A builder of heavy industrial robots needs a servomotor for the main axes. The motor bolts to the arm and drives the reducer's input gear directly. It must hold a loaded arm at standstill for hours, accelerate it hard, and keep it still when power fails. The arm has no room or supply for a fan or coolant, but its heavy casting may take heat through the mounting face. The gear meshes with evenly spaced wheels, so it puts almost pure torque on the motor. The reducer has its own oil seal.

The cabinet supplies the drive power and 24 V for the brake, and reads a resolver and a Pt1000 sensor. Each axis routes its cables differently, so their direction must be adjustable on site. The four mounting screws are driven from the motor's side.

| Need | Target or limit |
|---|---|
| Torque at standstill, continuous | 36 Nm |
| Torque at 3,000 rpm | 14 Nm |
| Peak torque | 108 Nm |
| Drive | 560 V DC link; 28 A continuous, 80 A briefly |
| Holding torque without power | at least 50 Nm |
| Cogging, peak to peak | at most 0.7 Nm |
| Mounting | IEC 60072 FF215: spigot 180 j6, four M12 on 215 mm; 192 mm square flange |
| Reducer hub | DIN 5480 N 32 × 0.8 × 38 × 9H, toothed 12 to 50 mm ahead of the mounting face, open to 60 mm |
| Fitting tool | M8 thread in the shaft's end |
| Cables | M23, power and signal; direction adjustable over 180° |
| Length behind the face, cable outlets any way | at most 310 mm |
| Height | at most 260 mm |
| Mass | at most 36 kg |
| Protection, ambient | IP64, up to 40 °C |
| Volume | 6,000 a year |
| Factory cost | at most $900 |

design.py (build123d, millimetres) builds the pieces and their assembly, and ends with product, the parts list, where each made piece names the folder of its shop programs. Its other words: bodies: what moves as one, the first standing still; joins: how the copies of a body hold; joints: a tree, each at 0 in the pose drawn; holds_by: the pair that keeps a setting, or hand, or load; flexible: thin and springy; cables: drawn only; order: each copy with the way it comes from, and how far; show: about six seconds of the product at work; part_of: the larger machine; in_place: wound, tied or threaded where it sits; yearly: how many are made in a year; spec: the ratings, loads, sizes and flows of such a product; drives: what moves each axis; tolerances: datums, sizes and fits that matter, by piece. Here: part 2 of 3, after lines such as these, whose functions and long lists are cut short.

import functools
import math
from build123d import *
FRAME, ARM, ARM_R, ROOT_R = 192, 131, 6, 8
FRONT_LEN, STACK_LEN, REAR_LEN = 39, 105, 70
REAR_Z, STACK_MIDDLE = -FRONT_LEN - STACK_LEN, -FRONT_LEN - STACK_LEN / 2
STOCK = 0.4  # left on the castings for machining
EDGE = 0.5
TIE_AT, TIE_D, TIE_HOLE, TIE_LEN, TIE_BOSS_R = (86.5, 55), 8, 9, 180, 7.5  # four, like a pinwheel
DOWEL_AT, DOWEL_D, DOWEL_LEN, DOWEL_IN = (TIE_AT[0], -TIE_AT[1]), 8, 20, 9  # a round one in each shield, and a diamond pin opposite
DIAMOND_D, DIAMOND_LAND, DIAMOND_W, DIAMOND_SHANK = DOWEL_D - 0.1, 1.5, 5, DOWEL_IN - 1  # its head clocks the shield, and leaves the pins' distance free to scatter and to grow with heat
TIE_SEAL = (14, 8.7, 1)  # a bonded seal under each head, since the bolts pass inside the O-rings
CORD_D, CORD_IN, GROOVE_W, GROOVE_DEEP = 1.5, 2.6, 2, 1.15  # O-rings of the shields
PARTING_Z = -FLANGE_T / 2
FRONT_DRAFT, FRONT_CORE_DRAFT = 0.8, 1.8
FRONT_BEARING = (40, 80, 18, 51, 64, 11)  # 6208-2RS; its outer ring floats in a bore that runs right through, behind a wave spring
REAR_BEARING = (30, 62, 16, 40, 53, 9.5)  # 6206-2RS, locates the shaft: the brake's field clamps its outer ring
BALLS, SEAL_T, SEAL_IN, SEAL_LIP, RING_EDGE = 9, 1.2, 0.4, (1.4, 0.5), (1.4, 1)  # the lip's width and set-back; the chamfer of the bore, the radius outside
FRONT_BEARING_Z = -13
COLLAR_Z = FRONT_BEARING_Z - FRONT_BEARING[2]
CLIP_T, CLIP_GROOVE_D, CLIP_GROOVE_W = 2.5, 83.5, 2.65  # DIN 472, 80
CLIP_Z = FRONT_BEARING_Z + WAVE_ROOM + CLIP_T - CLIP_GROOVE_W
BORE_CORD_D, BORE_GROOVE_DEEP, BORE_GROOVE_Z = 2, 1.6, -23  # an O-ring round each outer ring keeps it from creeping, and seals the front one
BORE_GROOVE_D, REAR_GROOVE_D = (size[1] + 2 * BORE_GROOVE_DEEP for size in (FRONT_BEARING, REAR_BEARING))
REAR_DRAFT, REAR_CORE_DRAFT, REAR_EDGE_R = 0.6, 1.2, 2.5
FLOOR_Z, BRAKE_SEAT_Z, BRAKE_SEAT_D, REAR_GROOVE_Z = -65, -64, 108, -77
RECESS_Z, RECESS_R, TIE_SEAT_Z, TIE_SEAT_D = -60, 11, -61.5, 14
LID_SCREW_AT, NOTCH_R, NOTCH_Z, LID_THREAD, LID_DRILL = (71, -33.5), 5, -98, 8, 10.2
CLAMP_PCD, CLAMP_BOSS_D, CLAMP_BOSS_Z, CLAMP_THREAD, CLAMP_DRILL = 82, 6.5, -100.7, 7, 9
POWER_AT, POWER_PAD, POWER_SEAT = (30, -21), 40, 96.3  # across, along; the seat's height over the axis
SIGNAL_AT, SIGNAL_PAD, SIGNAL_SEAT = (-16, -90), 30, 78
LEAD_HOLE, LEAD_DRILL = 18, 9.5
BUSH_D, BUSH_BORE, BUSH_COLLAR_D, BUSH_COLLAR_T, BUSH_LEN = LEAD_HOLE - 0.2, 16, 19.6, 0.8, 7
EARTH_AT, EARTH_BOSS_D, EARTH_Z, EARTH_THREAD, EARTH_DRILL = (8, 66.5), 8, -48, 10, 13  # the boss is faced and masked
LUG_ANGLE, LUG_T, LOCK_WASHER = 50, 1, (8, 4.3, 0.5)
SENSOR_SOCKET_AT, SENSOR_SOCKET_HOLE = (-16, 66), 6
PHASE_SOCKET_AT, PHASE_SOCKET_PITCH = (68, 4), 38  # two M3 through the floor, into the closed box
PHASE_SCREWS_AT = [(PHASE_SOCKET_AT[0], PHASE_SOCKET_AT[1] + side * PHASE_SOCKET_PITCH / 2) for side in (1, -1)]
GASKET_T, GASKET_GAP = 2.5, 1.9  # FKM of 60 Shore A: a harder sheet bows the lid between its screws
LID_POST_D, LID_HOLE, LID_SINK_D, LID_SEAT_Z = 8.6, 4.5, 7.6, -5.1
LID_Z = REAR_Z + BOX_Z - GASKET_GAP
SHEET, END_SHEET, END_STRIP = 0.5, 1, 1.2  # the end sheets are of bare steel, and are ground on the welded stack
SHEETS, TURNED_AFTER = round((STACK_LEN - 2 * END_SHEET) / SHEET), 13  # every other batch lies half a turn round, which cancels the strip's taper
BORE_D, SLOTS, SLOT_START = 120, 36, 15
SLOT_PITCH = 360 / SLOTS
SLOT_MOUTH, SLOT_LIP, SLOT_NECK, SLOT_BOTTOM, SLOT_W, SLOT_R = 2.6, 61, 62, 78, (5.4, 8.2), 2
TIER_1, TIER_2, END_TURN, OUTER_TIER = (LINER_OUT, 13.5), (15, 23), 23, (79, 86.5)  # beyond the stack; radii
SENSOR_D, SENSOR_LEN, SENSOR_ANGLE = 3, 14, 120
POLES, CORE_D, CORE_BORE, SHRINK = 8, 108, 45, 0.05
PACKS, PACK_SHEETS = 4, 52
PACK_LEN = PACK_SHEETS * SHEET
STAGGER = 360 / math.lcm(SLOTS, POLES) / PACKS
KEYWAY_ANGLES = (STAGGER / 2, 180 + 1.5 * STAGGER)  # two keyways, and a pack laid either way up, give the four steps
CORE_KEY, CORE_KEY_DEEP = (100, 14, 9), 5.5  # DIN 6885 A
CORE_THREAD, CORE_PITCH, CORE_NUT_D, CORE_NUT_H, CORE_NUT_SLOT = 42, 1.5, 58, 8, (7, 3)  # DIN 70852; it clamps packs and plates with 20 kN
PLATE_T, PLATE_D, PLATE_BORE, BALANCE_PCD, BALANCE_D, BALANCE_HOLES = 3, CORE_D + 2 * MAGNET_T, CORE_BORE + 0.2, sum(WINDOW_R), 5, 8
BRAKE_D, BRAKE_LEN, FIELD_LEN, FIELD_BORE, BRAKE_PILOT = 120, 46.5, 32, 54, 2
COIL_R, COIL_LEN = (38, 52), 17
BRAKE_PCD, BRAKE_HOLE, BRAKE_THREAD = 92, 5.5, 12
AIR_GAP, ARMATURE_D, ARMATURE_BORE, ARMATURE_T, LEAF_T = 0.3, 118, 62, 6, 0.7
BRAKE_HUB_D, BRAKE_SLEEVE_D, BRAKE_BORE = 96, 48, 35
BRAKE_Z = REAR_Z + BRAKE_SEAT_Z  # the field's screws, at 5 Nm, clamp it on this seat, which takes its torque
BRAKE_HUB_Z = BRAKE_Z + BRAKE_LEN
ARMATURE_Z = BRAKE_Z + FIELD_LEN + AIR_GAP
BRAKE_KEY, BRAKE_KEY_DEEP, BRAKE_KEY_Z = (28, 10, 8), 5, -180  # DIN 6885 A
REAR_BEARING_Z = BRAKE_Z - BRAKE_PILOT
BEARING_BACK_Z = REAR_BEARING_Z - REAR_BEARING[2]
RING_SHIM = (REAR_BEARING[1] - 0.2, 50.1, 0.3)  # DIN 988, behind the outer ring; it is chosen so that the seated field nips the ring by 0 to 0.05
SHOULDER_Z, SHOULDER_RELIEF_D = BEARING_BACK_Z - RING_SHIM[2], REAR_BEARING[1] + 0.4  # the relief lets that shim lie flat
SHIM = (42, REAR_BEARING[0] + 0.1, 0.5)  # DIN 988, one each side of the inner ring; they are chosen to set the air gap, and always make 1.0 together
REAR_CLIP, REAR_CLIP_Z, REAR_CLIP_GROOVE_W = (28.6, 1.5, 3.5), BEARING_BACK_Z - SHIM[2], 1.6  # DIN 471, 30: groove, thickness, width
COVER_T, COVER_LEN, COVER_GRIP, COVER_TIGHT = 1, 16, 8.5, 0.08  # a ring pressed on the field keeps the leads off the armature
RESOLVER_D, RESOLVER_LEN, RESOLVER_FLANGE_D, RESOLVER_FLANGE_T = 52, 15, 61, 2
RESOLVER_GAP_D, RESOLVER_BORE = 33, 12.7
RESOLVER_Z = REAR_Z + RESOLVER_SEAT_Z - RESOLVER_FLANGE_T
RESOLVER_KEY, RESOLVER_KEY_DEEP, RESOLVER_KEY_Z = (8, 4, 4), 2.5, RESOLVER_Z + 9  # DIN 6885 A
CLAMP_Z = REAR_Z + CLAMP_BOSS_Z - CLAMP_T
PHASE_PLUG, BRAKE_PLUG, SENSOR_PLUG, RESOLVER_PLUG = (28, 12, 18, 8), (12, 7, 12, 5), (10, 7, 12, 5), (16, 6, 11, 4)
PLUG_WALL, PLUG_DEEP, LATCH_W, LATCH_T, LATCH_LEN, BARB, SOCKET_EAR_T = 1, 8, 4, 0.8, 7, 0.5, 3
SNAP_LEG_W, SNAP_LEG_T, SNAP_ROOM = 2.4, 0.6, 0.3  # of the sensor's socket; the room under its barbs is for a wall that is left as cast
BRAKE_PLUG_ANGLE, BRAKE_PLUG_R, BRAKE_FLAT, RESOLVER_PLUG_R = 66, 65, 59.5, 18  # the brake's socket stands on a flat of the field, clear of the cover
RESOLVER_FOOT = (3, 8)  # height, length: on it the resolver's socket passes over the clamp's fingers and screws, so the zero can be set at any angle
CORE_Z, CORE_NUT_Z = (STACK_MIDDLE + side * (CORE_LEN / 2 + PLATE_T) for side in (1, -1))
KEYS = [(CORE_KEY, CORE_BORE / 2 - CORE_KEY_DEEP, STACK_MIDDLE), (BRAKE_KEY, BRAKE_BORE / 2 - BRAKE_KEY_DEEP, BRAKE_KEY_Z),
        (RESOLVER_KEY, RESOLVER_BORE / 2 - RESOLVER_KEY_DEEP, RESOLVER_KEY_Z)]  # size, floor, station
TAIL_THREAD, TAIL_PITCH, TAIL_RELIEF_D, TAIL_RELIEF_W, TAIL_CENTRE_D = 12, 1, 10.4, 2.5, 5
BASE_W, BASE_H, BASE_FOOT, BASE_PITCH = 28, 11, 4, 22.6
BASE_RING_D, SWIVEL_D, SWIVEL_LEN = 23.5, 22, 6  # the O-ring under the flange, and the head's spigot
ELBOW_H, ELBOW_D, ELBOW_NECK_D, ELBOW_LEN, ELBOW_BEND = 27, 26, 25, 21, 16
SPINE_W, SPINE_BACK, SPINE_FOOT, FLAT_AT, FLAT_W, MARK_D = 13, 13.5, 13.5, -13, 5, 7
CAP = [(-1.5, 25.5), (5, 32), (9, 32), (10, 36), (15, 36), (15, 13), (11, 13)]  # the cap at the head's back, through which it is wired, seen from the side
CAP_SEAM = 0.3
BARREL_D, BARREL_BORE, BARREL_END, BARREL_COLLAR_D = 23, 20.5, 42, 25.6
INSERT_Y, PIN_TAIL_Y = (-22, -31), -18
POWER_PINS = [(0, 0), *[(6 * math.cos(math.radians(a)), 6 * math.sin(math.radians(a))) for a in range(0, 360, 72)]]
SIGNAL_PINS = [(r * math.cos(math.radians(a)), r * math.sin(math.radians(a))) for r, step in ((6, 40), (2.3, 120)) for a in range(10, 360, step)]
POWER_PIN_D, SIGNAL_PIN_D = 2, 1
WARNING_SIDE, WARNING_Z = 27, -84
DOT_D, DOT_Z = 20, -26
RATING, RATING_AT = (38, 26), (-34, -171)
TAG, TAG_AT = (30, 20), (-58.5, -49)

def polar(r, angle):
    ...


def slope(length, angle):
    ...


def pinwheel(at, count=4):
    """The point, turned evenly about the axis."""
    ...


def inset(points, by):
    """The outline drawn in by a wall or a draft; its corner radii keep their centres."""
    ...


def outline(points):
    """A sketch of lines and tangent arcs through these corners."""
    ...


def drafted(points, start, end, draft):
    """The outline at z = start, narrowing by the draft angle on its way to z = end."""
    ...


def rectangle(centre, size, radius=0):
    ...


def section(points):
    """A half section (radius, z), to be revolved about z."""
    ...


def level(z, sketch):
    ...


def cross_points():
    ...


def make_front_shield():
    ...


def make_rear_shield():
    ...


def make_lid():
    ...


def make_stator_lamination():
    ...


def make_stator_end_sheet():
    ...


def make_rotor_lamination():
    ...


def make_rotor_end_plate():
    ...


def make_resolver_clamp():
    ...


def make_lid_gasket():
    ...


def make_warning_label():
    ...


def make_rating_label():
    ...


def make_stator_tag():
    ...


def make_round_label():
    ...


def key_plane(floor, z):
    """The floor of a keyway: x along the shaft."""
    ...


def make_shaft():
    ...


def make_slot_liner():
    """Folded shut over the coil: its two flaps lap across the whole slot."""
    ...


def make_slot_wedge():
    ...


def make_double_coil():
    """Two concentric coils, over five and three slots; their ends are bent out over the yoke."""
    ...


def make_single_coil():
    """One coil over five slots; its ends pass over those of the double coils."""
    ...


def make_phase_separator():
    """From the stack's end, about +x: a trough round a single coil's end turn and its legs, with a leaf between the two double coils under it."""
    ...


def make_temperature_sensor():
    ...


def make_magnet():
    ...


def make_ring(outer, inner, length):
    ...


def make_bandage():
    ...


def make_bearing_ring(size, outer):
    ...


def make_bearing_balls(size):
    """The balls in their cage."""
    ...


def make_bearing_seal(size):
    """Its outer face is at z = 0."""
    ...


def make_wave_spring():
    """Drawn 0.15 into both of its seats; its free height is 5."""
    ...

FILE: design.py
def make_front_circlip():
    outer = CLIP_GROOVE_D / 2
    with BuildPart() as clip:
        with BuildSketch():
            Circle(outer)
            with Locations((1.5, 0)):
                Circle(outer - 5.5, mode=Mode.SUBTRACT)
            with PolarLocations(outer - 5, 2, -10, 20, endpoint=True):
                RectangleRounded(7.5, 9, 2.5)
                Circle(1.5, mode=Mode.SUBTRACT)
            with Locations((outer, 0)):
                Rectangle(20, 4, mode=Mode.SUBTRACT)
        extrude(amount=CLIP_T)
    return clip.part


def make_shaft_circlip(groove_d, thickness, width):
    inner = groove_d / 2
    with BuildPart() as clip:
        with BuildSketch():
            with Locations((-0.2 * width, 0)):
                Circle(inner + 0.8 * width)
            with PolarLocations(inner + 0.75 * width, 2, -12, 24, endpoint=True):
                RectangleRounded(1.4 * width, 1.4 * width, 1.5)
                Circle(0.28 * width, mode=Mode.SUBTRACT)
            Circle(inner, mode=Mode.SUBTRACT)
            with Locations((inner, 0)):
                Rectangle(4 * width, 0.7 * width, mode=Mode.SUBTRACT)
        extrude(amount=thickness)
    return clip.part


def make_o_ring(mean_d, cord):
    with BuildPart() as ring:
        Torus(mean_d / 2, cord / 2)
    return ring.part


def make_shield_o_ring():
    """As it lies in its groove."""
    path = outline(inset(cross_points(), CORD_IN)).wire()
    with BuildPart() as ring:
        with BuildSketch(Plane(path @ 0, z_dir=path % 0)):
            Circle(CORD_D / 2)
        sweep(path=path)
    return ring.part


# ---------------------------------------------------------------- brake and resolver

def make_brake_field():
    outer, bore, pilot = BRAKE_D / 2, FIELD_BORE / 2, REAR_BEARING[1] / 2 - 0.02
    with BuildPart() as field:
        revolve(section([(bore, -BRAKE_PILOT), (pilot - EDGE, -BRAKE_PILOT), (pilot, EDGE - BRAKE_PILOT), (pilot, 0), (outer - 1, 0), (outer, 1), (outer, FIELD_LEN), (COIL_R[1], FIELD_LEN),
                         (COIL_R[1], FIELD_LEN - COIL_LEN), (COIL_R[0], FIELD_LEN - COIL_LEN), (COIL_R[0], FIELD_LEN), (bore + 4, FIELD_LEN), (bore, FIELD_LEN - 4)]), Axis.Z)
        with PolarLocations(BRAKE_PCD / 2, 4):
            Hole(5 / 2, BRAKE_THREAD)
        with PolarLocations(BRAKE_FLAT + 1, 1, BRAKE_PLUG_ANGLE):
            Box(2, BRAKE_D / 4, 2 * BRAKE_PLUG[2], mode=Mode.SUBTRACT)
    return field.part


def make_brake_coil():
    return make_ring(2 * COIL_R[1], 2 * COIL_R[0], COIL_LEN - 1)


def make_brake_cover():
    return make_ring(BRAKE_D + 2 * COVER_T, BRAKE_D - COVER_TIGHT, COVER_LEN)


def make_brake_armature():
    return make_ring(ARMATURE_D, ARMATURE_BORE, ARMATURE_T)


def make_brake_spring():
    with BuildPart() as leaf:
        with BuildSketch():
            Circle(BRAKE_HUB_D / 2)
            Circle(ARMATURE_BORE / 2 + 4, mode=Mode.SUBTRACT)
        extrude(amount=LEAF_T)
    return leaf.part


def make_brake_hub():
    """From its front face; its sleeve bears on the shim at the rear bearing's inner ring."""
    disc, end = ARMATURE_Z + ARMATURE_T + LEAF_T - BRAKE_HUB_Z, REAR_BEARING_Z + SHIM[2] - BRAKE_HUB_Z
    length, width, height = BRAKE_KEY
    bore, sleeve, nose = BRAKE_BORE / 2, BRAKE_SLEEVE_D / 2, REAR_BEARING[3] / 2
    with BuildPart() as hub:
        revolve(section([(bore + EDGE, 0), (BRAKE_HUB_D / 2, 0, 1), (BRAKE_HUB_D / 2, disc), (sleeve, disc, 2), (sleeve, end + 8), (nose, end + 4), (nose, end), (bore, end), (bore, -EDGE)]), Axis.Z)
        with BuildSketch():
            with Locations((0, bore)):
                Rectangle(width + 0.02, 2 * (height - BRAKE_KEY_DEEP + 0.3))
        extrude(amount=BRAKE_KEY_Z - length / 2 - 2 - BRAKE_HUB_Z, mode=Mode.SUBTRACT)
    return hub.part


def make_key(length, width, height):
    with BuildPart() as key:
        with BuildSketch():
            SlotOverall(length, width)
        extrude(amount=height)
    return key.part


def make_resolver_stator():
    body, bore = RESOLVER_D / 2 - 0.02, RESOLVER_GAP_D / 2 + 0.3
    with BuildPart() as stator:
        revolve(section([(bore, 0), (RESOLVER_FLANGE_D / 2, 0), (RESOLVER_FLANGE_D / 2, RESOLVER_FLANGE_T), (body, RESOLVER_FLANGE_T), (body, RESOLVER_LEN - EDGE),
                         (body - EDGE, RESOLVER_LEN), (bore + 4, RESOLVER_LEN), (bore + 4, RESOLVER_LEN - 2), (bore, RESOLVER_LEN - 2)]), Axis.Z)
    return stator.part


def make_resolver_rotor():
    bore, outer = RESOLVER_BORE / 2, RESOLVER_GAP_D / 2
    with BuildPart() as rotor:
        revolve(section([(bore, 0), (bore + 4, 0), (bore + 4, 1), (outer, 1, 1), (outer, RESOLVER_LEN - 1, 1), (bore + 4, RESOLVER_LEN - 1), (bore + 4, RESOLVER_LEN),
                         (bore + EDGE, RESOLVER_LEN), (bore, RESOLVER_LEN - EDGE)]), Axis.Z)
        with BuildSketch():
            with Locations((0, bore)):
                Rectangle(RESOLVER_KEY[1] + 0.01, 2 * (RESOLVER_KEY[2] - RESOLVER_KEY_DEEP + 0.3))
        extrude(amount=RESOLVER_LEN, mode=Mode.SUBTRACT)
    return rotor.part


# ---------------------------------------------------------------- inner plugs

def nose_points(size, play=0):
    """A plug's nose; the cut corner is its key."""
    x, y = size[0] / 2 - PLUG_WALL, size[1] / 2 - PLUG_WALL
    return inset([(-x, -y), (x - 1.5, -y), (x, 1.5 - y), (x, y), (-x, y)], play)


def make_socket(size):
    """Its mouth is toward +z, and the latch's catch toward +y. The contacts aren't drawn."""
    width, thick, height, _ = size
    side, catch = thick / 2, height - LATCH_LEN + 2
    with BuildPart() as socket:
        Box(width, thick, height, align=(Align.CENTER, Align.CENTER, Align.MIN))
        extrude(level(height, outline(nose_points(size))), PLUG_DEEP, dir=(0, 0, -1), mode=Mode.SUBTRACT)
        chamfer(socket.faces().sort_by(Axis.Z)[-1].inner_wires()[0].edges(), 0.3)
        extrude(Plane.YZ * outline([(side, catch), (side + BARB, catch), (side, catch + 2)]), LATCH_W / 2, both=True)
    return socket.part


def make_phase_socket():
    with BuildPart() as socket:
        add(make_socket(PHASE_PLUG))
        with BuildSketch():
            SlotCenterToCenter(PHASE_SOCKET_PITCH, 7)
            with GridLocations(PHASE_SOCKET_PITCH, 0, 2, 1):
                Circle(3.2 / 2, mode=Mode.SUBTRACT)
        extrude(amount=SOCKET_EAR_T)
    return socket.part


def make_brake_socket():
    with BuildPart() as socket:
        add(make_socket(BRAKE_PLUG))
        with Locations((0, -BRAKE_PLUG[1] / 2)):
            Box(BRAKE_PLUG[0], BRAKE_PLUG_R - BRAKE_PLUG[1] / 2 - BRAKE_FLAT, BRAKE_PLUG[2] - 2, align=(Align.CENTER, Align.MAX, Align.MIN))
    return socket.part


def make_resolver_socket():
    with BuildPart() as socket:
        add(make_socket(RESOLVER_PLUG))
        with Locations((0, -RESOLVER_PLUG[1] / 2)):
            Box(RESOLVER_PLUG[0], *RESOLVER_FOOT, align=(Align.CENTER, Align.MAX, Align.MIN))
    return socket.part


def make_sensor_socket():
    """Its two legs snap into the floor, and the leads pass between them."""
    stem, wall = SENSOR_SOCKET_HOLE / 2 - 0.05, -REAR_LEN - FLOOR_Z - SNAP_ROOM
    with BuildPart() as socket:
        revolve(section([(stem - SNAP_LEG_T, 0), (stem, 0), (stem, wall), (stem + 0.4, wall), (stem - 0.3, wall - 2), (stem - SNAP_LEG_T, wall - 2)]), Axis.Z)
        Box(2 * SENSOR_SOCKET_HOLE, SNAP_LEG_W, 2 - wall, align=(Align.CENTER, Align.CENTER, Align.MAX), mode=Mode.INTERSECT)
        add(make_socket(SENSOR_PLUG))
    return socket.part


def make_plug(size):
    """From its socket's mouth."""
    width, thick, _, head = size
    side, arm, hook = thick / 2, thick / 2 + BARB + 0.1, 2 - LATCH_LEN
    with BuildPart() as plug:
        Box(width, thick - PLUG_WALL, head, align=(Align.CENTER, Align.CENTER, Align.MIN))
        extrude(outline(nose_points(size, 0.05)), PLUG_DEEP - 0.5, dir=(0, 0, -1))
        extrude(Plane.YZ * outline([(0, head), (arm + LATCH_T, head), (arm + LATCH_T, -LATCH_LEN), (arm, -LATCH_LEN), (side + 0.05, hook - 0.5), (side + 0.05, hook), (arm, hook),
                                    (arm, head - 1.5), (0, head - 1.5)]), LATCH_W / 2, both=True)
    return plug.part


# ---------------------------------------------------------------- receptacles

def barrel_plane(y):
    """Across the barrel at y; its z points out of the mouth."""
    return Plane((0, y, ELBOW_H), (1, 0, 0), (0, -1, 0))


def make_receptacle_flange():
    with BuildPart() as base:
        with BuildSketch():
            RectangleRounded(BASE_W, BASE_W, 2)
        extrude(amount=BASE_H)
        revolve(section([(0, 0), (BASE_W, 0), (BASE_W, BASE_FOOT + 3), (BASE_W / 2 + 3.5, BASE_FOOT + 3), (BASE_W / 2 + 0.5, BASE_H), (0, BASE_H)]), Axis.Z, mode=Mode.INTERSECT)
        with BuildSketch(Plane.XY.offset(BASE_FOOT)):
            with GridLocations(BASE_PITCH + 4, BASE_PITCH + 4, 2, 2):
                RectangleRounded(10.2, 10.2, 3.1)
        extrude(amount=BASE_H, mode=Mode.SUBTRACT)
        with GridLocations(BASE_PITCH, BASE_PITCH, 2, 2):
            Hole(3.2 / 2)
        with Locations((0, 0, BASE_H)):
            CounterBoreHole(LEAD_HOLE / 2, SWIVEL_D / 2 + 0.03, SWIVEL_LEN + 0.2)
        # Underneath: a recess, and the O-ring's groove
        add(make_ring(BUSH_COLLAR_D + 0.4, BUSH_BORE, BUSH_COLLAR_T + 0.1), mode=Mode.SUBTRACT)
        add(make_ring(BASE_RING_D + GROOVE_W, BASE_RING_D - GROOVE_W, GROOVE_DEEP), mode=Mode.SUBTRACT)
    return base.part


def make_lead_bush():
    """Its collar lies on the seat, in the flange's recess."""
    bore, outer, collar = BUSH_BORE / 2, BUSH_D / 2, BUSH_COLLAR_D / 2
    with BuildPart() as bush:
        revolve(section([(bore, BUSH_COLLAR_T, 0.5), (collar, BUSH_COLLAR_T), (collar, 0), (outer, 0), (outer, -BUSH_LEN, 0.3), (bore, -BUSH_LEN, 0.5)]), Axis.Z)
    return bush.part


def mitred(neck, arm):
    """A half section about z and a circle along the barrel, which meet in a mitre."""
    mitre = Plane((0, 0, ELBOW_H), (1, 0, 0), (0, -1, 1))
    with BuildPart(mode=Mode.PRIVATE) as level_part:
        with BuildSketch(barrel_plane(-ELBOW_LEN)):
            Circle(arm / 2)
        extrude(amount=-ELBOW_LEN - ELBOW_D)
        split(bisect_by=mitre, keep=Keep.TOP)
    with BuildPart(mode=Mode.PRIVATE) as bend:
        revolve(section([*neck, (neck[-1][0], ELBOW_H + ELBOW_D), (0, ELBOW_H + ELBOW_D)]), Axis.Z)
        split(bisect_by=mitre, keep=Keep.BOTTOM)
        add(level_part.part)
    return bend.part


@functools.cache
def receptacle_head():
    """The elbow and its cap together."""
    neck, top, foot = ELBOW_NECK_D / 2, ELBOW_H + ELBOW_D / 2, BASE_H - SWIVEL_LEN
    with BuildPart(mode=Mode.PRIVATE) as head:
        add(mitred([(0, foot), (SWIVEL_D / 2, foot), (SWIVEL_D / 2, BASE_H), (neck - 1, BASE_H), (neck - 1, BASE_H + 2), (neck, BASE_H + 2)], ELBOW_D))
        # The spine down the back, the round mark on top of it, and a spanner flat each side
        add(drafted(rectangle((0, SPINE_BACK / 2 - 1), (SPINE_W, SPINE_BACK + 2), 3.5), SPINE_FOOT, top - 1.6, 0))
        add(drafted(rectangle((0, SPINE_BACK / 2 - 1), (SPINE_W, SPINE_BACK + 2), 3.5), top - 1.6, top + 0.1, 45))
        with Locations((0, SPINE_BACK / 2, top - 0.3)):
            add(make_ring(MARK_D, MARK_D - 2, 1), mode=Mode.SUBTRACT)
        with Locations(*[(side * (ELBOW_D / 2 + 0.2), FLAT_AT, ELBOW_H) for side in (1, -1)]):
            Box(2, FLAT_W, ELBOW_D / 2, mode=Mode.SUBTRACT)
        # The way of the leads
        add(mitred([(0, 0), (LEAD_HOLE / 2, 0)], LEAD_HOLE + 0.5), mode=Mode.SUBTRACT)
        with BuildSketch(barrel_plane(-ELBOW_LEN)):
            Circle(BARREL_BORE / 2)
        extrude(amount=ELBOW_BEND - ELBOW_LEN, mode=Mode.SUBTRACT)
        with BuildSketch(Plane.XY.offset(ELBOW_H - ELBOW_BEND)):
            Circle(LEAD_HOLE / 2 - 0.5)
        revolve(axis=Axis((0, -ELBOW_BEND, ELBOW_H - ELBOW_BEND), (1, 0, 0)), revolution_arc=90, mode=Mode.SUBTRACT)
    return head.part


def make_receptacle_elbow():
    with BuildPart() as elbow:
        add(receptacle_head())
        extrude(Plane.YZ * outline(CAP), ELBOW_D, both=True, mode=Mode.SUBTRACT)
    return elbow.part


def make_receptacle_cap():
    """It bears on the elbow inside the seam; its seal isn't drawn apart."""
    with BuildPart(mode=Mode.PRIVATE) as room:
        extrude(Plane.YZ * outline(inset(CAP, CAP_SEAM)), ELBOW_D, both=True)
        with BuildPart(mode=Mode.ADD):
            extrude(Plane.YZ * outline(CAP), ELBOW_D, both=True)
            Cylinder(ELBOW_NECK_D / 2 - 1.5, 4 * ELBOW_H, mode=Mode.INTERSECT)
    with BuildPart() as cap:
        add(receptacle_head())
        add(room.part, mode=Mode.INTERSECT)
    return cap.part


def make_receptacle_barrel():
    """Along z from the elbow's face; M23 x 1 with three quick-lock flats."""
    length, outer, bore, collar = BARREL_END - ELBOW_LEN, BARREL_D / 2, BARREL_BORE / 2, BARREL_COLLAR_D / 2
    with BuildPart() as barrel:
        revolve(section([(bore, 0), (collar, 0), (collar, 2.5, 0.5), (outer, 2.5), (outer, 4), (outer + 0.7, 4), (outer + 0.7, 6), (outer - 0.5, 6.5), (outer - 0.5, 7.5), (outer, 8),
                         (outer, length - 5), (outer - 0.4, length - 4.5), (outer - 0.4, length - 0.3), (outer - 0.7, length), (bore, length)]), Axis.Z)
        with BuildSketch(Plane.XY.offset(7)):
            with PolarLocations(outer + 0.55, 3, 30):
                Rectangle(2, 10)
        extrude(amount=length - 11, mode=Mode.SUBTRACT)
    return barrel.part


def make_insert(pins, pin_d, sleeve):
    """Along z from the elbow's face; the power insert lines the barrel out to its mouth."""
    back, face = (-y - ELBOW_LEN for y in INSERT_Y)
    with BuildPart() as insert:
        with BuildSketch(Plane.XY.offset(back)):
            Circle(BARREL_BORE / 2)
            with Locations(*pins):
                Circle(pin_d / 2, mode=Mode.SUBTRACT)
        extrude(amount=face - back)
        with BuildSketch(Plane.XY.offset(face)):
            Circle(BARREL_BORE / 2)
            Circle(BARREL_BORE / 2 - 1.2, mode=Mode.SUBTRACT)
            with Locations((0, BARREL_BORE / 2 - 1.3)):  # the key
                Rectangle(2, 1.6)
        extrude(amount=sleeve)
    return insert.part


def make_pin(d):
    """Along z from the elbow's face, with its crimp sleeve behind the insert."""
    tail, back, tip = -PIN_TAIL_Y - ELBOW_LEN, -INSERT_Y[0] - ELBOW_LEN, BARREL_END - ELBOW_LEN - 1.5
    with BuildPart() as pin:
        revolve(section([(0, tail), (0.85 * d, tail), (0.85 * d, back), (d / 2, back), (d / 2, tip, 0.4 * d), (0, tip)]), Axis.Z)
    return pin.part


# ---------------------------------------------------------------- fasteners

def make_cap_screw(d, length):
    """ISO 4762."""
    head, key = {3: (5.5, 2.5), 4: (7, 3), 5: (8.5, 4), 8: (13, 6)}[d]
    with BuildPart() as screw:
        revolve(section([(0, d), (head / 2, d, d / 6), (head / 2, 0), (d / 2, 0), (d / 2, 0.1 * d - length), (0.4 * d, -length), (0, -length)]), Axis.Z)
        with BuildSketch(Plane.XY.offset(d)):
            RegularPolygon(key / 2, 6, major_radius=False)
        extrude(amount=-0.55 * d, mode=Mode.SUBTRACT)
    return screw.part


def make_dowel():
    r = DOWEL_D / 2
    with BuildPart() as dowel:
        revolve(section([(0, 0), (0.8 * r, 0), (r, 0.2 * r), (r, DOWEL_LEN - 0.2 * r), (0.8 * r, DOWEL_LEN), (0, DOWEL_LEN)]), Axis.Z)
    return dowel.part

def make_diamond_pin():
    """From the end of its shank; the head is relieved along x, which points to the round dowel."""
    r, head, land = DOWEL_D / 2, DIAMOND_D / 2, DIAMOND_LAND / 2
    corner = math.sqrt(head ** 2 - land ** 2)
    with BuildPart() as pin:
        revolve(section([(0, 0), (0.8 * r, 0), (r, 0.2 * r), (r, DIAMOND_SHANK), (head, DIAMOND_SHANK), (head, DOWEL_LEN - 0.2 * r), (0.8 * head, DOWEL_LEN), (0, DOWEL_LEN)]), Axis.Z)
        with BuildSketch(Plane.XY.offset(DIAMOND_SHANK)):
            with PolarLocations(0, 2):
                add(outline([(land, r), (land, corner), (DIAMOND_W / 2, 0), (land, -corner), (land, -r), (r + 1, -r), (r + 1, r)]))
        extrude(amount=DOWEL_LEN - DIAMOND_SHANK, mode=Mode.SUBTRACT)
    return pin.part


def make_resolver_nut():
    with BuildPart() as nut:
        with BuildSketch():
            RegularPolygon(9, 6, major_radius=False)
        extrude(amount=6)
        revolve(section([(TAIL_THREAD / 2, 0), (8.9, 0), (10.6, 1), (10.6, 5), (8.9, 6), (TAIL_THREAD / 2, 6)]), Axis.Z, mode=Mode.INTERSECT)
    return nut.part


def make_core_nut():
    """A slotted round nut."""
    bore, outer, (slot_w, slot_deep) = CORE_THREAD / 2, CORE_NUT_D / 2, CORE_NUT_SLOT
    with BuildPart() as nut:
        revolve(section([(bore, 0), (outer - 1, 0), (outer, 1), (outer, CORE_NUT_H - 1), (outer - 1, CORE_NUT_H), (bore, CORE_NUT_H)]), Axis.Z)
        with PolarLocations(outer, 4):
            Box(2 * slot_deep, slot_w, 2 * CORE_NUT_H + 2, mode=Mode.SUBTRACT)
    return nut.part


def make_earth_lug():
    with BuildPart() as lug:
        with BuildSketch():
            Circle(4)
            with Locations((5, 0)):
                Rectangle(10, 4)
            Circle(4.3 / 2, mode=Mode.SUBTRACT)
        extrude(amount=LUG_T)
        with BuildSketch(Plane((7, 0, 2.5), z_dir=(1, 0, 0))):
            Circle(2.4)
        extrude(amount=7)
    return lug.part


# ---------------------------------------------------------------- assembly

AXIS = Location(Plane((0, 0, FRAME / 2), (0, 1, 0), (1, 0, 0)))
REAR = AXIS * Pos(0, 0, REAR_Z)
FLIP = Rot(180, 0, 0)
POWER = Pos(REAR_Z + POWER_AT[1], POWER_AT[0], FRAME / 2 + POWER_SEAT)
SIGNAL = Pos(REAR_Z + SIGNAL_AT[1], SIGNAL_AT[0], FRAME / 2 + SIGNAL_SEAT)
MOUTH = Location(barrel_plane(-ELBOW_LEN))
DIAMOND = Rot(0, 0, math.degrees(math.atan2(DOWEL_AT[1], DOWEL_AT[0]))) * Pos(-math.hypot(*DOWEL_AT), 0)
LUG = REAR * Pos(*EARTH_AT, EARTH_Z + LOCK_WASHER[2]) * Rot(0, 0, LUG_ANGLE)
SENSOR = REAR * Rot(0, 0, SENSOR_ANGLE) * Pos(sum(OUTER_TIER) / 2, 0, -END_TURN)


def station(z, angle=0):
    return AXIS * Pos(0, 0, z) * Rot(0, 0, angle)


PHASE_SOCKET = REAR * Pos(*PHASE_SOCKET_AT, FLOOR_Z) * Rot(0, 0, -90)
SENSOR_SOCKET = REAR * Pos(*SENSOR_SOCKET_AT, FLOOR_Z)
BRAKE_SOCKET = station(BRAKE_Z, BRAKE_PLUG_ANGLE - 90) * Pos(0, BRAKE_PLUG_R)
RESOLVER_SOCKET = station(RESOLVER_Z - RESOLVER_FOOT[0] - RESOLVER_PLUG[1] / 2) * Pos(0, RESOLVER_PLUG_R) * Rot(-90, 0, 0)


def mouth(socket, size):
    return socket * Pos(0, 0, size[2])


def seal_places(size, z):
    return [station(z - size[2] + SEAL_IN) * FLIP, station(z - SEAL_IN)]


def stagger(pack):
    return (pack - (PACKS - 1) / 2) * STAGGER


def pack_z(pack):
    return CORE_Z - PLATE_T - (pack + 0.5) * PACK_LEN


def rotor_sheet_place(pack, k):
    """The outer packs take the key in their second keyway, and the rear two lie the other way up."""
    over = Rot(0, 180, 0) if stagger(pack) > 0 else Rot(0, 0, 0)
    return station(pack_z(pack) + PACK_LEN / 2 - (k + 0.5) * SHEET) * over * Rot(0, 0, -KEYWAY_ANGLES[pack in (0, PACKS - 1)]) * Pos(0, 0, -SHEET / 2)


# ---------------------------------------------------------------- wiring
# The leads in the heads are cut 6 longer than drawn, as slack for the swivels

PHASE_D, BRAKE_LEAD_D, SIGNAL_LEAD_D, SENSOR_LEAD_D = 3.4, 1.6, 1, 2.4  # over the insulation: 4 mm2, 0.5 mm2, 0.25 mm2, and a pair in a second jacket
LEAD_BEND, LOOP_Z, PHASE_GAP = 3.1, -43, 3.7  # the tightest bend, in diameters
LOOP_R, RESOLVER_BOW = 75, 18  # slack: the middle phase's turn round the brake, and a bow that lets the resolver's stator turn 45 degrees either way


def way(place, point, direction, body="frame"):
    """A point of a cable and its direction there, given in the frame of place."""
    at = (place * Pos(*point)).position
    along = ((place * Pos(Vector(point) + Vector(direction))).position - at).normalized()
    return [body, [round(v, 2) for v in at], [round(v, 3) for v in along]]


def cable(d, colour, *through):
    return {"d": d, "finish": colour + " plastic", "through": list(through)}


def elbow_ways(place, pin, angles=(90, 45, 0)):
    """From a pin's crimp round the elbow."""
    (x, up), head = pin, "power head" if place is POWER else "signal head"
    bend = [way(place, (x, polar(ELBOW_BEND + up, a)[0] - ELBOW_BEND, polar(ELBOW_BEND + up, a)[1] + ELBOW_H - ELBOW_BEND), (0, *polar(1, a - 90)), head) for a in angles]
    return [way(place, (x, PIN_TAIL_Y, ELBOW_H + up), (0, 1, 0), head), *bend]


def power_lead(pin, d, colour, height, *route):
    """Down through the bush, and rearward at this height, outside the end turns; then along route."""
    x, z, radius = POWER_AT[0] + pin[1], POWER_AT[1] + pin[0], LEAD_BEND * d
    return cable(d, colour, *elbow_ways(POWER, pin), way(REAR, (x, height + radius, z), (0, -1, 0)), way(REAR, (x, height, z - radius), (0, 0, -1)), *route)


def signal_lead(pin, colour, *route):
    return cable(SIGNAL_LEAD_D, colour, *elbow_ways(SIGNAL, pin), way(SIGNAL, (*pin, 1 - BUSH_LEN), (0, 0, -1)), *route)


def coil_radius(angle):
    """The middle of the end turn whose centre lies at this angle."""
    double = round((angle - SLOT_START) / SLOT_PITCH - 2.5) % 6 == 0
    return sum(OUTER_TIER) / 2 if double else (SLOT_NECK + SLOT_BOTTOM) / 2


def around(radius, angle, z, dive=0, sense=1):
    """A point of a cable that runs round the axis."""
    return way(REAR, (*polar(radius, angle), z), (*polar(sense, angle + 90), dive))


def link(first, second, lane, colour, steps):
    """Sleeved, and laced on behind the end turns, from the coil centred at one angle to that at another. A step is an angle past the first and a share of the way across."""
    dives = [-1, *[0] * (len(steps) - 2), 1]
    return cable(PHASE_D, colour, *[around(coil_radius(first) + (coil_radius(second) - coil_radius(first)) * across, first + past, -END_TURN - lane * (not dive), dive * lane / 7)
                                    for (past, across), dive in zip(steps, dives)])


def phase_tail(colour, lane):
    """From a phase's first coil to the stator's plug, in a turn round the brake that opens by 90 mm while the plug is joined."""
    first, radius = PHASES[colour] - 6, LOOP_R + lane * PHASE_GAP
    return cable(PHASE_D, colour, around(coil_radius(PHASES[colour]), first, -END_TURN, -2), *[around(radius, a, LOOP_Z) for a in range(first + 22, 320, 26)],
                 way(mouth(PHASE_SOCKET, PHASE_PLUG), (PHASE_PLUG[0] / 2, lane * PHASE_GAP, PHASE_PLUG[3] / 2), (-1, 0, 0)))


def phase_lead(pin, colour, height, lane):
    """From the receptacle to the socket in the rear shield."""
    return power_lead(pin, PHASE_D, colour, height, around(74 + lane * PHASE_GAP, 48, -53, sense=-1),
                      way(PHASE_SOCKET, (-PHASE_PLUG[0] / 2, lane * PHASE_GAP, PHASE_PLUG[2] - 5), (1, 0, 0)))


def earth_lead():
    return power_lead(POWER_PINS[0], PHASE_D, "green", 87.1, way(LUG, (14, 0, 2.5), (-1, 0, 0)))


def brake_lead(pin, colour, side):
    return power_lead(pin, BRAKE_LEAD_D, colour, 80, way(BRAKE_SOCKET, (side, 6, 24), (0, -1, -0.3)), way(mouth(BRAKE_SOCKET, BRAKE_PLUG), (side, 0, BRAKE_PLUG[3]), (0, 0, -1)))


def resolver_lead(pin, pole, colour):
    x, plug = 2 * pole - 5, mouth(RESOLVER_SOCKET, RESOLVER_PLUG)
    return signal_lead(pin, colour, way(plug, (1.5 * x + RESOLVER_BOW, -1, RESOLVER_PLUG[3] + 18), (0, 0, -1)), way(plug, (x, 0, RESOLVER_PLUG[3]), (0, 0, -1)))


def sensor_lead(pin, side):
    return signal_lead(pin, "white", way(SENSOR_SOCKET, (side, 0, -10), (0, 0, 1)), way(SENSOR_SOCKET, (side, 0, 0), (0, 0, 1)))


def sensor_tail():
    """From the sensor's plug to the sensor, coiled so that it opens as far as the phases' turn."""
    plug, radius, rise = mouth(SENSOR_SOCKET, SENSOR_PLUG) * Pos(SENSOR_PLUG[0] / 2, 0, SENSOR_PLUG[3] / 2), 9.5, 6
    turns = [way(plug, (polar(radius, a - 90)[0], radius + polar(radius, a - 90)[1], rise * a / 360), (*polar(2 * math.pi * radius, a), rise)) for a in range(0, 901, 60)]
    return cable(SENSOR_LEAD_D, "white", *turns, way(SENSOR, (0, -SENSOR_LEN / 2, -SENSOR_D / 2), (0, 1, 0.2)))


PHASES = {"black": 130, "brown": 160, "grey": 190}  # U, V, W: the angle of each one's first coil
PHASE_STEPS = [(6, 0), (19, 0), (36, 0.5), (54, 0.5), (71, 1), (84, 1)]
STAR_STEPS = {"black": [(14, 0), (22, 0), (32, 1), (40, 1)], "brown": [(0, 0), (8, 0), (33, 1), (41, 1)]}
cables = [
    phase_lead(POWER_PINS[5], "black", 83.2, -1), phase_lead(POWER_PINS[1], "grey", 83.6, 0), phase_lead(POWER_PINS[2], "brown", 86, 1),
    phase_tail("black", -1), phase_tail("grey", 0), phase_tail("brown", 1),
    *[link(start + a, start + a + 90, 3 + 3.5 * k, colour, PHASE_STEPS) for k, (colour, start) in enumerate(PHASES.items()) for a in (0, 90, 180)],
    *[link(PHASES[colour] + 270, PHASES["grey"] + 270, 3, "white", steps) for colour, steps in STAR_STEPS.items()],  # the star point
    earth_lead(), brake_lead(POWER_PINS[3], "red", 1), brake_lead(POWER_PINS[4], "blue", -1),
    *[resolver_lead(SIGNAL_PINS[k], pole, colour) for pole, (k, colour) in enumerate(((5, "violet"), (4, "orange"), (0, "blue"), (3, "yellow"), (1, "black"), (2, "red")))],
    sensor_lead(SIGNAL_PINS[8], 0.8), sensor_lead(SIGNAL_PINS[7], -0.8), sensor_tail(),
]


# ---------------------------------------------------------------- product

def copies(name, count):
    return [f"{name}-{k + 1}" for k in range(count)]


def put(names, way_in, travel):
    return {"put": [names] if isinstance(names, str) else names, "from": way_in, "travel": travel}


def thread(d, pitch, at, start, end, male=False):
    return {"male": male, "d": d, "pitch": pitch, "from": [*at, start], "to": [*at, end]}


def fit(drawn, z, limits):
    """A round face on the axis, with the limits of its fit: these count from the whole size that lies nearest to the one drawn."""
    return {"at": [drawn / 2, 0, z], "size": [round(round(drawn) + limit - drawn, 3) for limit in limits]}


FRONT, BACK, UP = [1, 0, 0], [-1, 0, 0], [0, 0, 1]
STATOR_SHEETS, ROTOR_SHEETS = copies("Stator lamination", SHEETS), copies("Rotor lamination", PACKS * PACK_SHEETS)
STACK = ["Stator end sheet-1", *STATOR_SHEETS, "Stator end sheet-2"]
ROTOR_PACKS = [ROTOR_SHEETS[k * PACK_SHEETS:(k + 1) * PACK_SHEETS] for k in range(PACKS)]
LINERS, WEDGES, MAGNETS = copies("Slot liner", SLOTS), copies("Slot wedge", SLOTS), copies("Magnet", POLES * PACKS)
DOUBLE_COILS, SINGLE_COILS = copies("Double coil", SLOTS // 6), copies("Single coil", SLOTS // 6)
SEPARATORS = copies("Phase separator", 2 * len(SINGLE_COILS))
COIL_IN_SLOT = [SINGLE_COILS[(k - 3) // 6] if k % 6 in (2, 3) else DOUBLE_COILS[k // 6] for k in range(SLOTS)]
FRONT_BEARING_SET = ["Front bearing outer ring-1", "Front bearing inner ring-1", "Front bearing balls-1", *copies("Front bearing seal", 2)]
REAR_BEARING_SET = ["Rear bearing outer ring-1", "Rear bearing inner ring-1", "Rear bearing balls-1", *copies("Rear bearing seal", 2)]
ARMATURE_SET = ["Brake hub-1", "Brake spring-1", "Brake armature-1"]
FIELD_SET = ["Brake field-1", "Brake coil-1", "Brake socket-1"]
POWER_HEAD = ["Power elbow-1", "Power cap-1", "Power barrel-1", "Power insert-1", *copies("Power pin", len(POWER_PINS))]
SIGNAL_HEAD = ["Signal elbow-1", "Signal cap-1", "Signal barrel-1", "Signal insert-1", *copies("Signal pin", len(SIGNAL_PINS))]
PAINT = "#141416 paint"
HOUSING = {"material": "PA6-GF30 V0", "finish": "#e6e0cc plastic"}
WIRE = "enamelled copper winding wire, 1.0 mm, class H, five in hand"
MOTOR_GRADE = "clearance C3, HNBR seals, high-temperature polyurea grease"  # the inner rings are pressed on, and run at 115 C
BEARING_6208, BEARING_6206 = f"deep-groove ball bearing 6208-2RS, 40 x 80 x 18, {MOTOR_GRADE}", f"deep-groove ball bearing 6206-2RS, 30 x 62 x 16, {MOTOR_GRADE}"
BRAKE = "permanent-magnet holding brake 60 Nm, 24 V 25 W"
RESOLVER = "frameless resolver, size 21, 4 pole pairs, 7 V 8 kHz"
POWER_PLUG = "M23 angled power receptacle with friction swivel, 6 crimp pins for 4 mm2, 630 V 30 A"
SIGNAL_PLUG = "M23 angled signal receptacle with friction swivel, 12 pins, 125 V 7 A"


def sheet_under(z):
    return STATOR_SHEETS[round((-FRONT_LEN - END_SHEET - z) / SHEET)]


if __name__ == "__main__":
    stator_sheet, rotor_sheet, plate, magnet = make_stator_lamination(), make_rotor_lamination(), make_rotor_end_plate(), make_magnet()
    liner, wedge, double_coil, single_coil = make_slot_liner(), make_slot_wedge(), make_double_coil(), make_single_coil()
    dowel, diamond_pin, o_ring, warning = make_dowel(), make_diamond_pin(), make_shield_o_ring(), make_warning_label()
    front_seal, rear_seal = make_bearing_seal(FRONT_BEARING), make_bearing_seal(REAR_BEARING)
    flange, base_ring, elbow, barrel = make_receptacle_flange(), make_o_ring(BASE_RING_D, CORD_D), make_receptacle_elbow(), make_receptacle_barrel()
    bush, power_pin, signal_pin = make_lead_bush(), make_pin(POWER_PIN_D), make_pin(SIGNAL_PIN_D)
    tie_bolt, brake_screw, lid_screw = make_cap_screw(TIE_D, TIE_LEN), make_cap_screw(5, 16), make_cap_screw(4, 20)
    tie_seal, clamp_screw, flange_screw = make_ring(*TIE_SEAL), make_cap_screw(3, 6), make_cap_screw(3, 8)
    end_sheet, separator, shim, cap, lock_washer = make_stator_end_sheet(), make_phase_separator(), make_ring(*SHIM), make_receptacle_cap(), make_ring(*LOCK_WASHER)
    assembly = Compound(children=[
        AXIS * make_front_shield(),  # Front shield-1
        *[station(-FRONT_LEN - END_SHEET - (k + 1) * SHEET, k // TURNED_AFTER % 2 * 180) * stator_sheet for k in range(SHEETS)],  # Stator lamination
        *[station(z) * end_sheet for z in (-FRONT_LEN - END_SHEET, REAR_Z)],  # Stator end sheet
        REAR * make_rear_shield(),  # Rear shield-1
        station(LID_Z) * make_lid(),  # Lid-1
        station(LID_Z - (GASKET_T - GASKET_GAP) / 2) * make_lid_gasket(),  # Lid gasket-1
        *[station(z) * o_ring for z in (-FRONT_LEN + GROOVE_DEEP / 2, REAR_Z - GROOVE_DEEP / 2)],  # Shield O-ring
        *[station(z) * Pos(*DOWEL_AT) * dowel for z in (-FRONT_LEN + DOWEL_IN - DOWEL_LEN, REAR_Z - DOWEL_IN)],  # Dowel
        *[place * diamond_pin for place in (station(DOWEL_IN - FRONT_LEN) * DIAMOND * FLIP, station(REAR_Z - DOWEL_IN) * DIAMOND)],  # Diamond pin
        *[REAR * Pos(*at, TIE_SEAT_Z) * FLIP * tie_seal for at in pinwheel(TIE_AT)],  # Tie bolt seal
        *[REAR * Pos(*at, TIE_SEAT_Z - TIE_SEAL[2]) * FLIP * tie_bolt for at in pinwheel(TIE_AT)],  # Tie bolt
        *[station(LID_Z + LID_SEAT_Z) * Pos(*at) * FLIP * lid_screw for at in pinwheel(LID_SCREW_AT)],  # Lid screw
        *[station(STACK_MIDDLE, SLOT_START + k * SLOT_PITCH) * liner for k in range(SLOTS)],  # Slot liner
        *[station(STACK_MIDDLE, SLOT_START + k * SLOT_PITCH) * wedge for k in range(SLOTS)],  # Slot wedge
        *[station(STACK_MIDDLE, SLOT_START + k * SLOT_PITCH) * double_coil for k in range(0, SLOTS, 6)],  # Double coil
        *[station(STACK_MIDDLE, SLOT_START + k * SLOT_PITCH) * single_coil for k in range(3, SLOTS, 6)],  # Single coil
        *[end * Rot(0, 0, side * (SLOT_START + (k + 2.5) * SLOT_PITCH)) * separator for end, side in ((station(-FRONT_LEN), 1), (REAR * FLIP, -1)) for k in range(3, SLOTS, 6)],  # Phase separator
        SENSOR * make_temperature_sensor(),  # Temperature sensor-1
        AXIS * make_shaft(),  # Shaft-1
        AXIS * Location(key_plane(*KEYS[0][1:])) * make_key(*CORE_KEY),  # Core key-1
        *[station(z) * plate for z in (CORE_Z - PLATE_T, CORE_NUT_Z)],  # Rotor end plate
        station(CORE_NUT_Z - CORE_NUT_H) * make_core_nut(),  # Core nut-1
        *[rotor_sheet_place(pack, k) * rotor_sheet for pack in range(PACKS) for k in range(PACK_SHEETS)],  # Rotor lamination
        *[station(pack_z(pack), pole * 360 / POLES + stagger(pack)) * magnet for pole in range(POLES) for pack in range(PACKS)],  # Magnet
        station(CORE_NUT_Z) * make_bandage(),  # Bandage-1
        station(COLLAR_Z) * make_bearing_ring(FRONT_BEARING, True),  # Front bearing outer ring-1
        station(COLLAR_Z) * make_bearing_ring(FRONT_BEARING, False),  # Front bearing inner ring-1
        station(COLLAR_Z) * make_bearing_balls(FRONT_BEARING),  # Front bearing balls-1
        *[place * front_seal for place in seal_places(FRONT_BEARING, FRONT_BEARING_Z)],  # Front bearing seal
        station(BORE_GROOVE_Z + CLIP_GROOVE_W / 2) * make_o_ring((FRONT_BEARING[1] + BORE_GROOVE_D) / 2, BORE_CORD_D),  # Bearing O-ring-1
        station(FRONT_BEARING_Z) * make_wave_spring(),  # Wave spring-1
        station(CLIP_Z + CLIP_GROOVE_W - CLIP_T, 180) * make_front_circlip(),  # Front circlip-1
        station(BEARING_BACK_Z) * make_bearing_ring(REAR_BEARING, True),  # Rear bearing outer ring-1
        station(BEARING_BACK_Z) * make_bearing_ring(REAR_BEARING, False),  # Rear bearing inner ring-1
        station(BEARING_BACK_Z) * make_bearing_balls(REAR_BEARING),  # Rear bearing balls-1
        *[place * rear_seal for place in seal_places(REAR_BEARING, REAR_BEARING_Z)],  # Rear bearing seal
        station(REAR_Z + REAR_GROOVE_Z + CLIP_GROOVE_W / 2) * make_o_ring((REAR_BEARING[1] + REAR_GROOVE_D) / 2, BORE_CORD_D),  # Rear bearing O-ring-1
        station(SHOULDER_Z) * make_ring(*RING_SHIM),  # Bearing shim-1
        *[station(z) * shim for z in (REAR_BEARING_Z, REAR_CLIP_Z)],  # Brake shim
        station(REAR_CLIP_Z - REAR_CLIP[1]) * make_shaft_circlip(*REAR_CLIP),  # Rear circlip-1
        station(BRAKE_Z) * make_brake_field(),  # Brake field-1
        station(BRAKE_Z + FIELD_LEN - COIL_LEN) * make_brake_coil(),  # Brake coil-1
        BRAKE_SOCKET * make_brake_socket(),  # Brake socket-1
        mouth(BRAKE_SOCKET, BRAKE_PLUG) * make_plug(BRAKE_PLUG),  # Brake plug-1
        station(BRAKE_Z + FIELD_LEN - COVER_GRIP) * make_brake_cover(),  # Brake cover-1
        station(ARMATURE_Z) * make_brake_armature(),  # Brake armature-1
        station(ARMATURE_Z + ARMATURE_T) * make_brake_spring(),  # Brake spring-1
        station(BRAKE_HUB_Z) * make_brake_hub(),  # Brake hub-1
        AXIS * Location(key_plane(*KEYS[1][1:])) * make_key(*BRAKE_KEY),  # Brake key-1
        *[REAR * Pos(*polar(BRAKE_PCD / 2, a), -REAR_LEN) * FLIP * brake_screw for a in range(0, 360, 90)],  # Brake screw
        station(RESOLVER_Z) * make_resolver_stator(),  # Resolver stator-1
        station(RESOLVER_Z) * make_resolver_rotor(),  # Resolver rotor-1
        RESOLVER_SOCKET * make_resolver_socket(),  # Resolver socket-1
        mouth(RESOLVER_SOCKET, RESOLVER_PLUG) * make_plug(RESOLVER_PLUG),  # Resolver plug-1
        AXIS * Location(key_plane(*KEYS[2][1:])) * make_key(*RESOLVER_KEY),  # Resolver key-1
        station(RESOLVER_Z) * FLIP * make_resolver_nut(),  # Resolver nut-1
        station(CLAMP_Z, 45) * make_resolver_clamp(),  # Resolver clamp-1
        *[station(CLAMP_Z, a) * Pos(CLAMP_PCD / 2, 0) * FLIP * clamp_screw for a in range(45, 360, 90)],  # Clamp screw
        LUG * make_earth_lug(),  # Earth lug-1
        *[LUG * Pos(0, 0, z) * lock_washer for z in (-LOCK_WASHER[2], LUG_T)],  # Earth washer
        LUG * Pos(0, 0, LUG_T + LOCK_WASHER[2]) * make_cap_screw(4, 10),  # Earth screw-1
        PHASE_SOCKET * make_phase_socket(),  # Phase socket-1
        mouth(PHASE_SOCKET, PHASE_PLUG) * make_plug(PHASE_PLUG),  # Phase plug-1
        *[REAR * Pos(*at, FLOOR_Z + SOCKET_EAR_T) * flange_screw for at in PHASE_SCREWS_AT],  # Socket screw
        SENSOR_SOCKET * make_sensor_socket(),  # Sensor socket-1
        mouth(SENSOR_SOCKET, SENSOR_PLUG) * make_plug(SENSOR_PLUG),  # Sensor plug-1
        *[place * Pos(0, 0, GROOVE_DEEP / 2) * base_ring for place in (POWER, SIGNAL)],  # Receptacle O-ring
        *[place * bush for place in (POWER, SIGNAL)],  # Lead bush
        *[place * corner * Pos(0, 0, BASE_FOOT) * flange_screw for place in (POWER, SIGNAL) for corner in GridLocations(BASE_PITCH, BASE_PITCH, 2, 2)],  # Receptacle screw
        POWER * flange,  # Power flange-1
        POWER * elbow,  # Power elbow-1
        POWER * cap,  # Power cap-1
        POWER * MOUTH * barrel,  # Power barrel-1
        POWER * MOUTH * make_insert(POWER_PINS, POWER_PIN_D, BARREL_END + INSERT_Y[1]),  # Power insert-1
        *[POWER * MOUTH * Pos(*at) * power_pin for at in POWER_PINS],  # Power pin
        SIGNAL * flange,  # Signal flange-1
        SIGNAL * elbow,  # Signal elbow-1
        SIGNAL * cap,  # Signal cap-1
        SIGNAL * MOUTH * barrel,  # Signal barrel-1
        SIGNAL * MOUTH * make_insert(SIGNAL_PINS, SIGNAL_PIN_D, 2),  # Signal insert-1
        *[SIGNAL * MOUTH * Pos(*at) * signal_pin for at in SIGNAL_PINS],  # Signal pin
        *[Pos(WARNING_Z, 0, FRAME / 2) * Rot(a, 0, 0) * Pos(0, 0, FRAME / 2) * warning for a in (90, 0, -90)],  # Warning label
        Pos(DOT_Z, 0, FRAME - slope(PARTING_Z - DOT_Z, FRONT_DRAFT)) * Rot(0, -FRONT_DRAFT, 0) * make_round_label(),  # Round label-1
        Pos(RATING_AT[1], RATING_AT[0], FRAME - slope(REAR_Z + STOCK - RATING_AT[1], REAR_DRAFT)) * Rot(0, -REAR_DRAFT, 90) * make_rating_label(),  # Rating label-1
        Pos(TAG_AT[0], -FRAME / 2, FRAME / 2 + TAG_AT[1]) * Rot(90, 0, 0) * make_stator_tag(),  # Stator tag-1
    ])

product = {
    "name": "Robot main-axis AC servomotor, 192 mm flange, with brake and resolver",
    "yearly": 6000,
    "part_of": "industrial robot",
    "pieces": {
        "Front shield": {"folder": "front_shield", "material": "aluminium A380", "finish": "aluminium"},
        "Rear shield": {"folder": "rear_shield", "material": "aluminium A380", "finish": PAINT},
        "Lid": {"folder": "lid", "material": "aluminium A380", "finish": PAINT},
        "Stator lamination": {"folder": "stator_lamination", "material": "electrical steel M400-50A", "finish": PAINT},
        "Stator end sheet": {"folder": "stator_end_sheet", "material": "steel DC01", "finish": PAINT},
        "Rotor lamination": {"folder": "rotor_lamination", "material": "electrical steel M400-50A", "finish": "steel"},
        "Rotor end plate": {"folder": "rotor_end_plate", "material": "aluminium 5052-H32", "finish": "aluminium"},
        "Shaft": {"folder": "shaft", "material": "alloy steel 42CrMo4", "finish": "steel"},
        "Resolver clamp": {"folder": "resolver_clamp", "material": "stainless spring steel 301", "finish": "steel", "flexible": True},
        "Lid gasket": {"folder": "lid_gasket", "material": "rubber FKM", "finish": "black rubber"},
        "Warning label": {"folder": "warning_label", "material": "PET", "finish": "#f2b01e plastic"},
        "Round label": {"folder": "round_label", "material": "PET", "finish": "#d2404a plastic"},
        "Rating label": {"folder": "rating_label", "material": "PET", "finish": "#d8dadd plastic"},
        "Stator tag": {"folder": "stator_tag", "material": "PET", "finish": "#141416 plastic"},
        "Double coil": {"bought": WIRE, "material": "copper", "finish": "copper", "grams": 355},
        "Single coil": {"bought": WIRE, "material": "copper", "finish": "copper", "grams": 190},
        "Slot liner": {"bought": "aramid paper slot liner, 0.25 thick", "material": "aramid paper", "finish": "#efe6cc plastic", "grams": 1},
        "Slot wedge": {"bought": "glass-polyester slot wedge, 0.5 x 5.4", "material": "polyester", "finish": "#b9c48a plastic", "grams": 0.5},
        "Phase separator": {"bought": "aramid phase paper, 0.25 thick", "material": "aramid paper", "finish": "#efe6cc plastic", "grams": 1},
        "Temperature sensor": {"bought": "Pt1000 winding sensor with reinforced insulation to IEC 61800-5-1: two aramid-polyester shrink sleeves, double-insulated lead, 4 kV",
                               "material": "polyester", "finish": "white plastic", "grams": 1},
        "Magnet": {"bought": "NdFeB N38UH arc segment, R54 x 4.5 x 25.6, 39 degrees", "material": "NdFeB", "finish": "nickel", "grams": 33},
        "Bandage": {"bought": "glass-fibre banding tape, 0.3 thick, two layers", "material": "glass fibre", "finish": "#cdbf7e plastic", "grams": 45},
        "Front bearing outer ring": {"bought": BEARING_6208, "material": "bearing steel 100Cr6", "finish": "steel", "grams": 190},
        "Front bearing inner ring": {"bought": BEARING_6208, "material": "bearing steel 100Cr6", "finish": "steel", "grams": 105},
        "Front bearing balls": {"bought": BEARING_6208, "material": "bearing steel 100Cr6", "finish": "steel", "grams": 60},
        "Front bearing seal": {"bought": BEARING_6208, "material": "rubber HNBR", "finish": "#1565b0 plastic", "grams": 5},
        "Rear bearing outer ring": {"bought": BEARING_6206, "material": "bearing steel 100Cr6", "finish": "steel", "grams": 95},
        "Rear bearing inner ring": {"bought": BEARING_6206, "material": "bearing steel 100Cr6", "finish": "steel", "grams": 58},
        "Rear bearing balls": {"bought": BEARING_6206, "material": "bearing steel 100Cr6", "finish": "steel", "grams": 40},
        "Rear bearing seal": {"bought": BEARING_6206, "material": "rubber HNBR", "finish": "#1565b0 plastic", "grams": 3},
        "Wave spring": {"bought": "wave spring washer 79 x 71 x 0.7, four waves, free height 5, 200 N at 2.5", "material": "spring steel", "finish": "blackened steel", "flexible": True},
        "Front circlip": {"bought": "circlip DIN 472 80 x 2.5", "material": "spring steel", "finish": "blackened steel", "flexible": True},
        "Rear circlip": {"bought": "circlip DIN 471 30 x 1.5", "material": "spring steel", "finish": "blackened steel", "flexible": True},
        "Core nut": {"bought": "slotted round nut DIN 70852 M42 x 1.5", "material": "steel", "finish": "steel", "threads": [thread(CORE_THREAD, CORE_PITCH, (0, 0), 0, CORE_NUT_H)]},
        "Brake shim": {"bought": "shim ring DIN 988 30 x 42 x 0.5", "material": "steel", "finish": "steel"},
        "Bearing shim": {"bought": "shim ring DIN 988 50 x 62 x 0.3", "material": "steel", "finish": "steel"},
        "Rear bearing O-ring": {"bought": "O-ring 62 x 2, FKM", "material": "rubber FKM", "finish": "black rubber"},
        "Bearing O-ring": {"bought": "O-ring 80 x 2, FKM", "material": "rubber FKM", "finish": "black rubber"},
        "Tie bolt seal": {"bought": "bonded seal 8.7 x 14 x 1", "material": "steel", "finish": "blackened steel"},  # its FKM lip isn't drawn apart

        "Shield O-ring": {"bought": "O-ring 225 x 1.5, FKM", "material": "rubber FKM", "finish": "black rubber"},
        "Brake field": {"bought": BRAKE + ", field", "material": "mild steel S235", "finish": "zinc steel", "grams": 1730,
                        "threads": [thread(5, 0.8, polar(BRAKE_PCD / 2, a), 0, BRAKE_THREAD) for a in range(0, 360, 90)]},
        "Brake coil": {"bought": BRAKE + ", field", "material": "copper", "finish": "#8a4a22 plastic", "grams": 350},
        "Brake socket": {"bought": BRAKE + ", field", **HOUSING, "grams": 1},
        "Brake plug": {"bought": "keyed latching plug, 2 poles, 250 V 5 A", **HOUSING, "grams": 1},
        "Brake cover": {"bought": "press-on cover ring for a brake of 120, glass-epoxy, 1 thick, 16 long", "material": "glass fibre", "finish": "#b9c48a plastic", "grams": 11},
        "Brake armature": {"bought": BRAKE + ", armature", "material": "mild steel S235", "finish": "blackened steel", "grams": 370},
        "Brake spring": {"bought": BRAKE + ", armature", "material": "spring steel", "finish": "steel", "grams": 19},
        "Brake hub": {"bought": BRAKE + ", armature", "material": "steel C45", "finish": "steel", "grams": 605},
        "Brake key": {"bought": "parallel key DIN 6885 A 10 x 8 x 28", "material": "steel C45", "finish": "steel"},
        "Core key": {"bought": "parallel key DIN 6885 A 14 x 9 x 100", "material": "steel C45", "finish": "steel"},
        "Resolver stator": {"bought": RESOLVER, "material": "steel", "finish": "steel", "grams": 150},
        "Resolver rotor": {"bought": RESOLVER, "material": "steel", "finish": "copper", "grams": 70},
        "Resolver socket": {"bought": RESOLVER, **HOUSING, "grams": 1},
        "Resolver plug": {"bought": "keyed latching plug, 6 poles, 125 V 2 A", **HOUSING, "grams": 1},
        "Resolver key": {"bought": "parallel key DIN 6885 A 4 x 4 x 8", "material": "steel C45", "finish": "steel"},
        "Phase socket": {"bought": "keyed socket with two fixing ears, 3 poles for 4 mm2, 630 V 45 A", **HOUSING, "grams": 12},
        "Phase plug": {"bought": "keyed latching angled plug, 3 poles for 4 mm2, 630 V 45 A", **HOUSING, "grams": 12},
        "Sensor socket": {"bought": "keyed snap-in panel socket, 2 poles, 250 V 2 A", **HOUSING, "grams": 1},
        "Sensor plug": {"bought": "keyed latching angled plug, 2 poles, 250 V 2 A", **HOUSING, "grams": 1},
        "Socket screw": {"bought": "ISO4762 M3x8"},
        "Resolver nut": {"bought": "ISO4035 M12x1"},
        "Receptacle O-ring": {"bought": "O-ring 22 x 1.5, FKM", "material": "rubber FKM", "finish": "black rubber"},
        "Lead bush": {"bought": "insulating collar bush 16 x 18 x 7", "material": "PA6-GF30 V0", "finish": "white plastic", "grams": 0.5},
        "Power flange": {"bought": POWER_PLUG, "material": "zinc", "finish": PAINT, "grams": 25},
        "Power elbow": {"bought": POWER_PLUG, "material": "zinc", "finish": PAINT, "grams": 52},
        "Power cap": {"bought": POWER_PLUG, "material": "zinc", "finish": PAINT, "grams": 15},
        "Power barrel": {"bought": POWER_PLUG, "material": "zinc", "finish": "nickel", "grams": 14},
        "Power insert": {"bought": POWER_PLUG, "material": "PBT-GF30 V0", "finish": "#6e1c16 plastic", "grams": 5},
        "Power pin": {"bought": POWER_PLUG, "material": "brass C360", "finish": "brass", "grams": 1},
        "Signal flange": {"bought": SIGNAL_PLUG, "material": "zinc", "finish": PAINT, "grams": 25},
        "Signal elbow": {"bought": SIGNAL_PLUG, "material": "zinc", "finish": PAINT, "grams": 52},
        "Signal cap": {"bought": SIGNAL_PLUG, "material": "zinc", "finish": PAINT, "grams": 15},
        "Signal barrel": {"bought": SIGNAL_PLUG, "material": "zinc", "finish": "nickel", "grams": 14},
        "Signal insert": {"bought": SIGNAL_PLUG, "material": "PBT-GF30 V0", "finish": "#ddd6b8 plastic", "grams": 4},
        "Signal pin": {"bought": SIGNAL_PLUG, "material": "brass C360", "finish": "brass", "grams": 0.2},
        "Earth lug": {"bought": "ring terminal M4, 4 mm2", "material": "copper", "finish": "tin", "grams": 1.5},
        "Earth washer": {"bought": "serrated lock washer DIN 6798 A4", "material": "spring steel", "finish": "zinc steel"},  # drawn flat
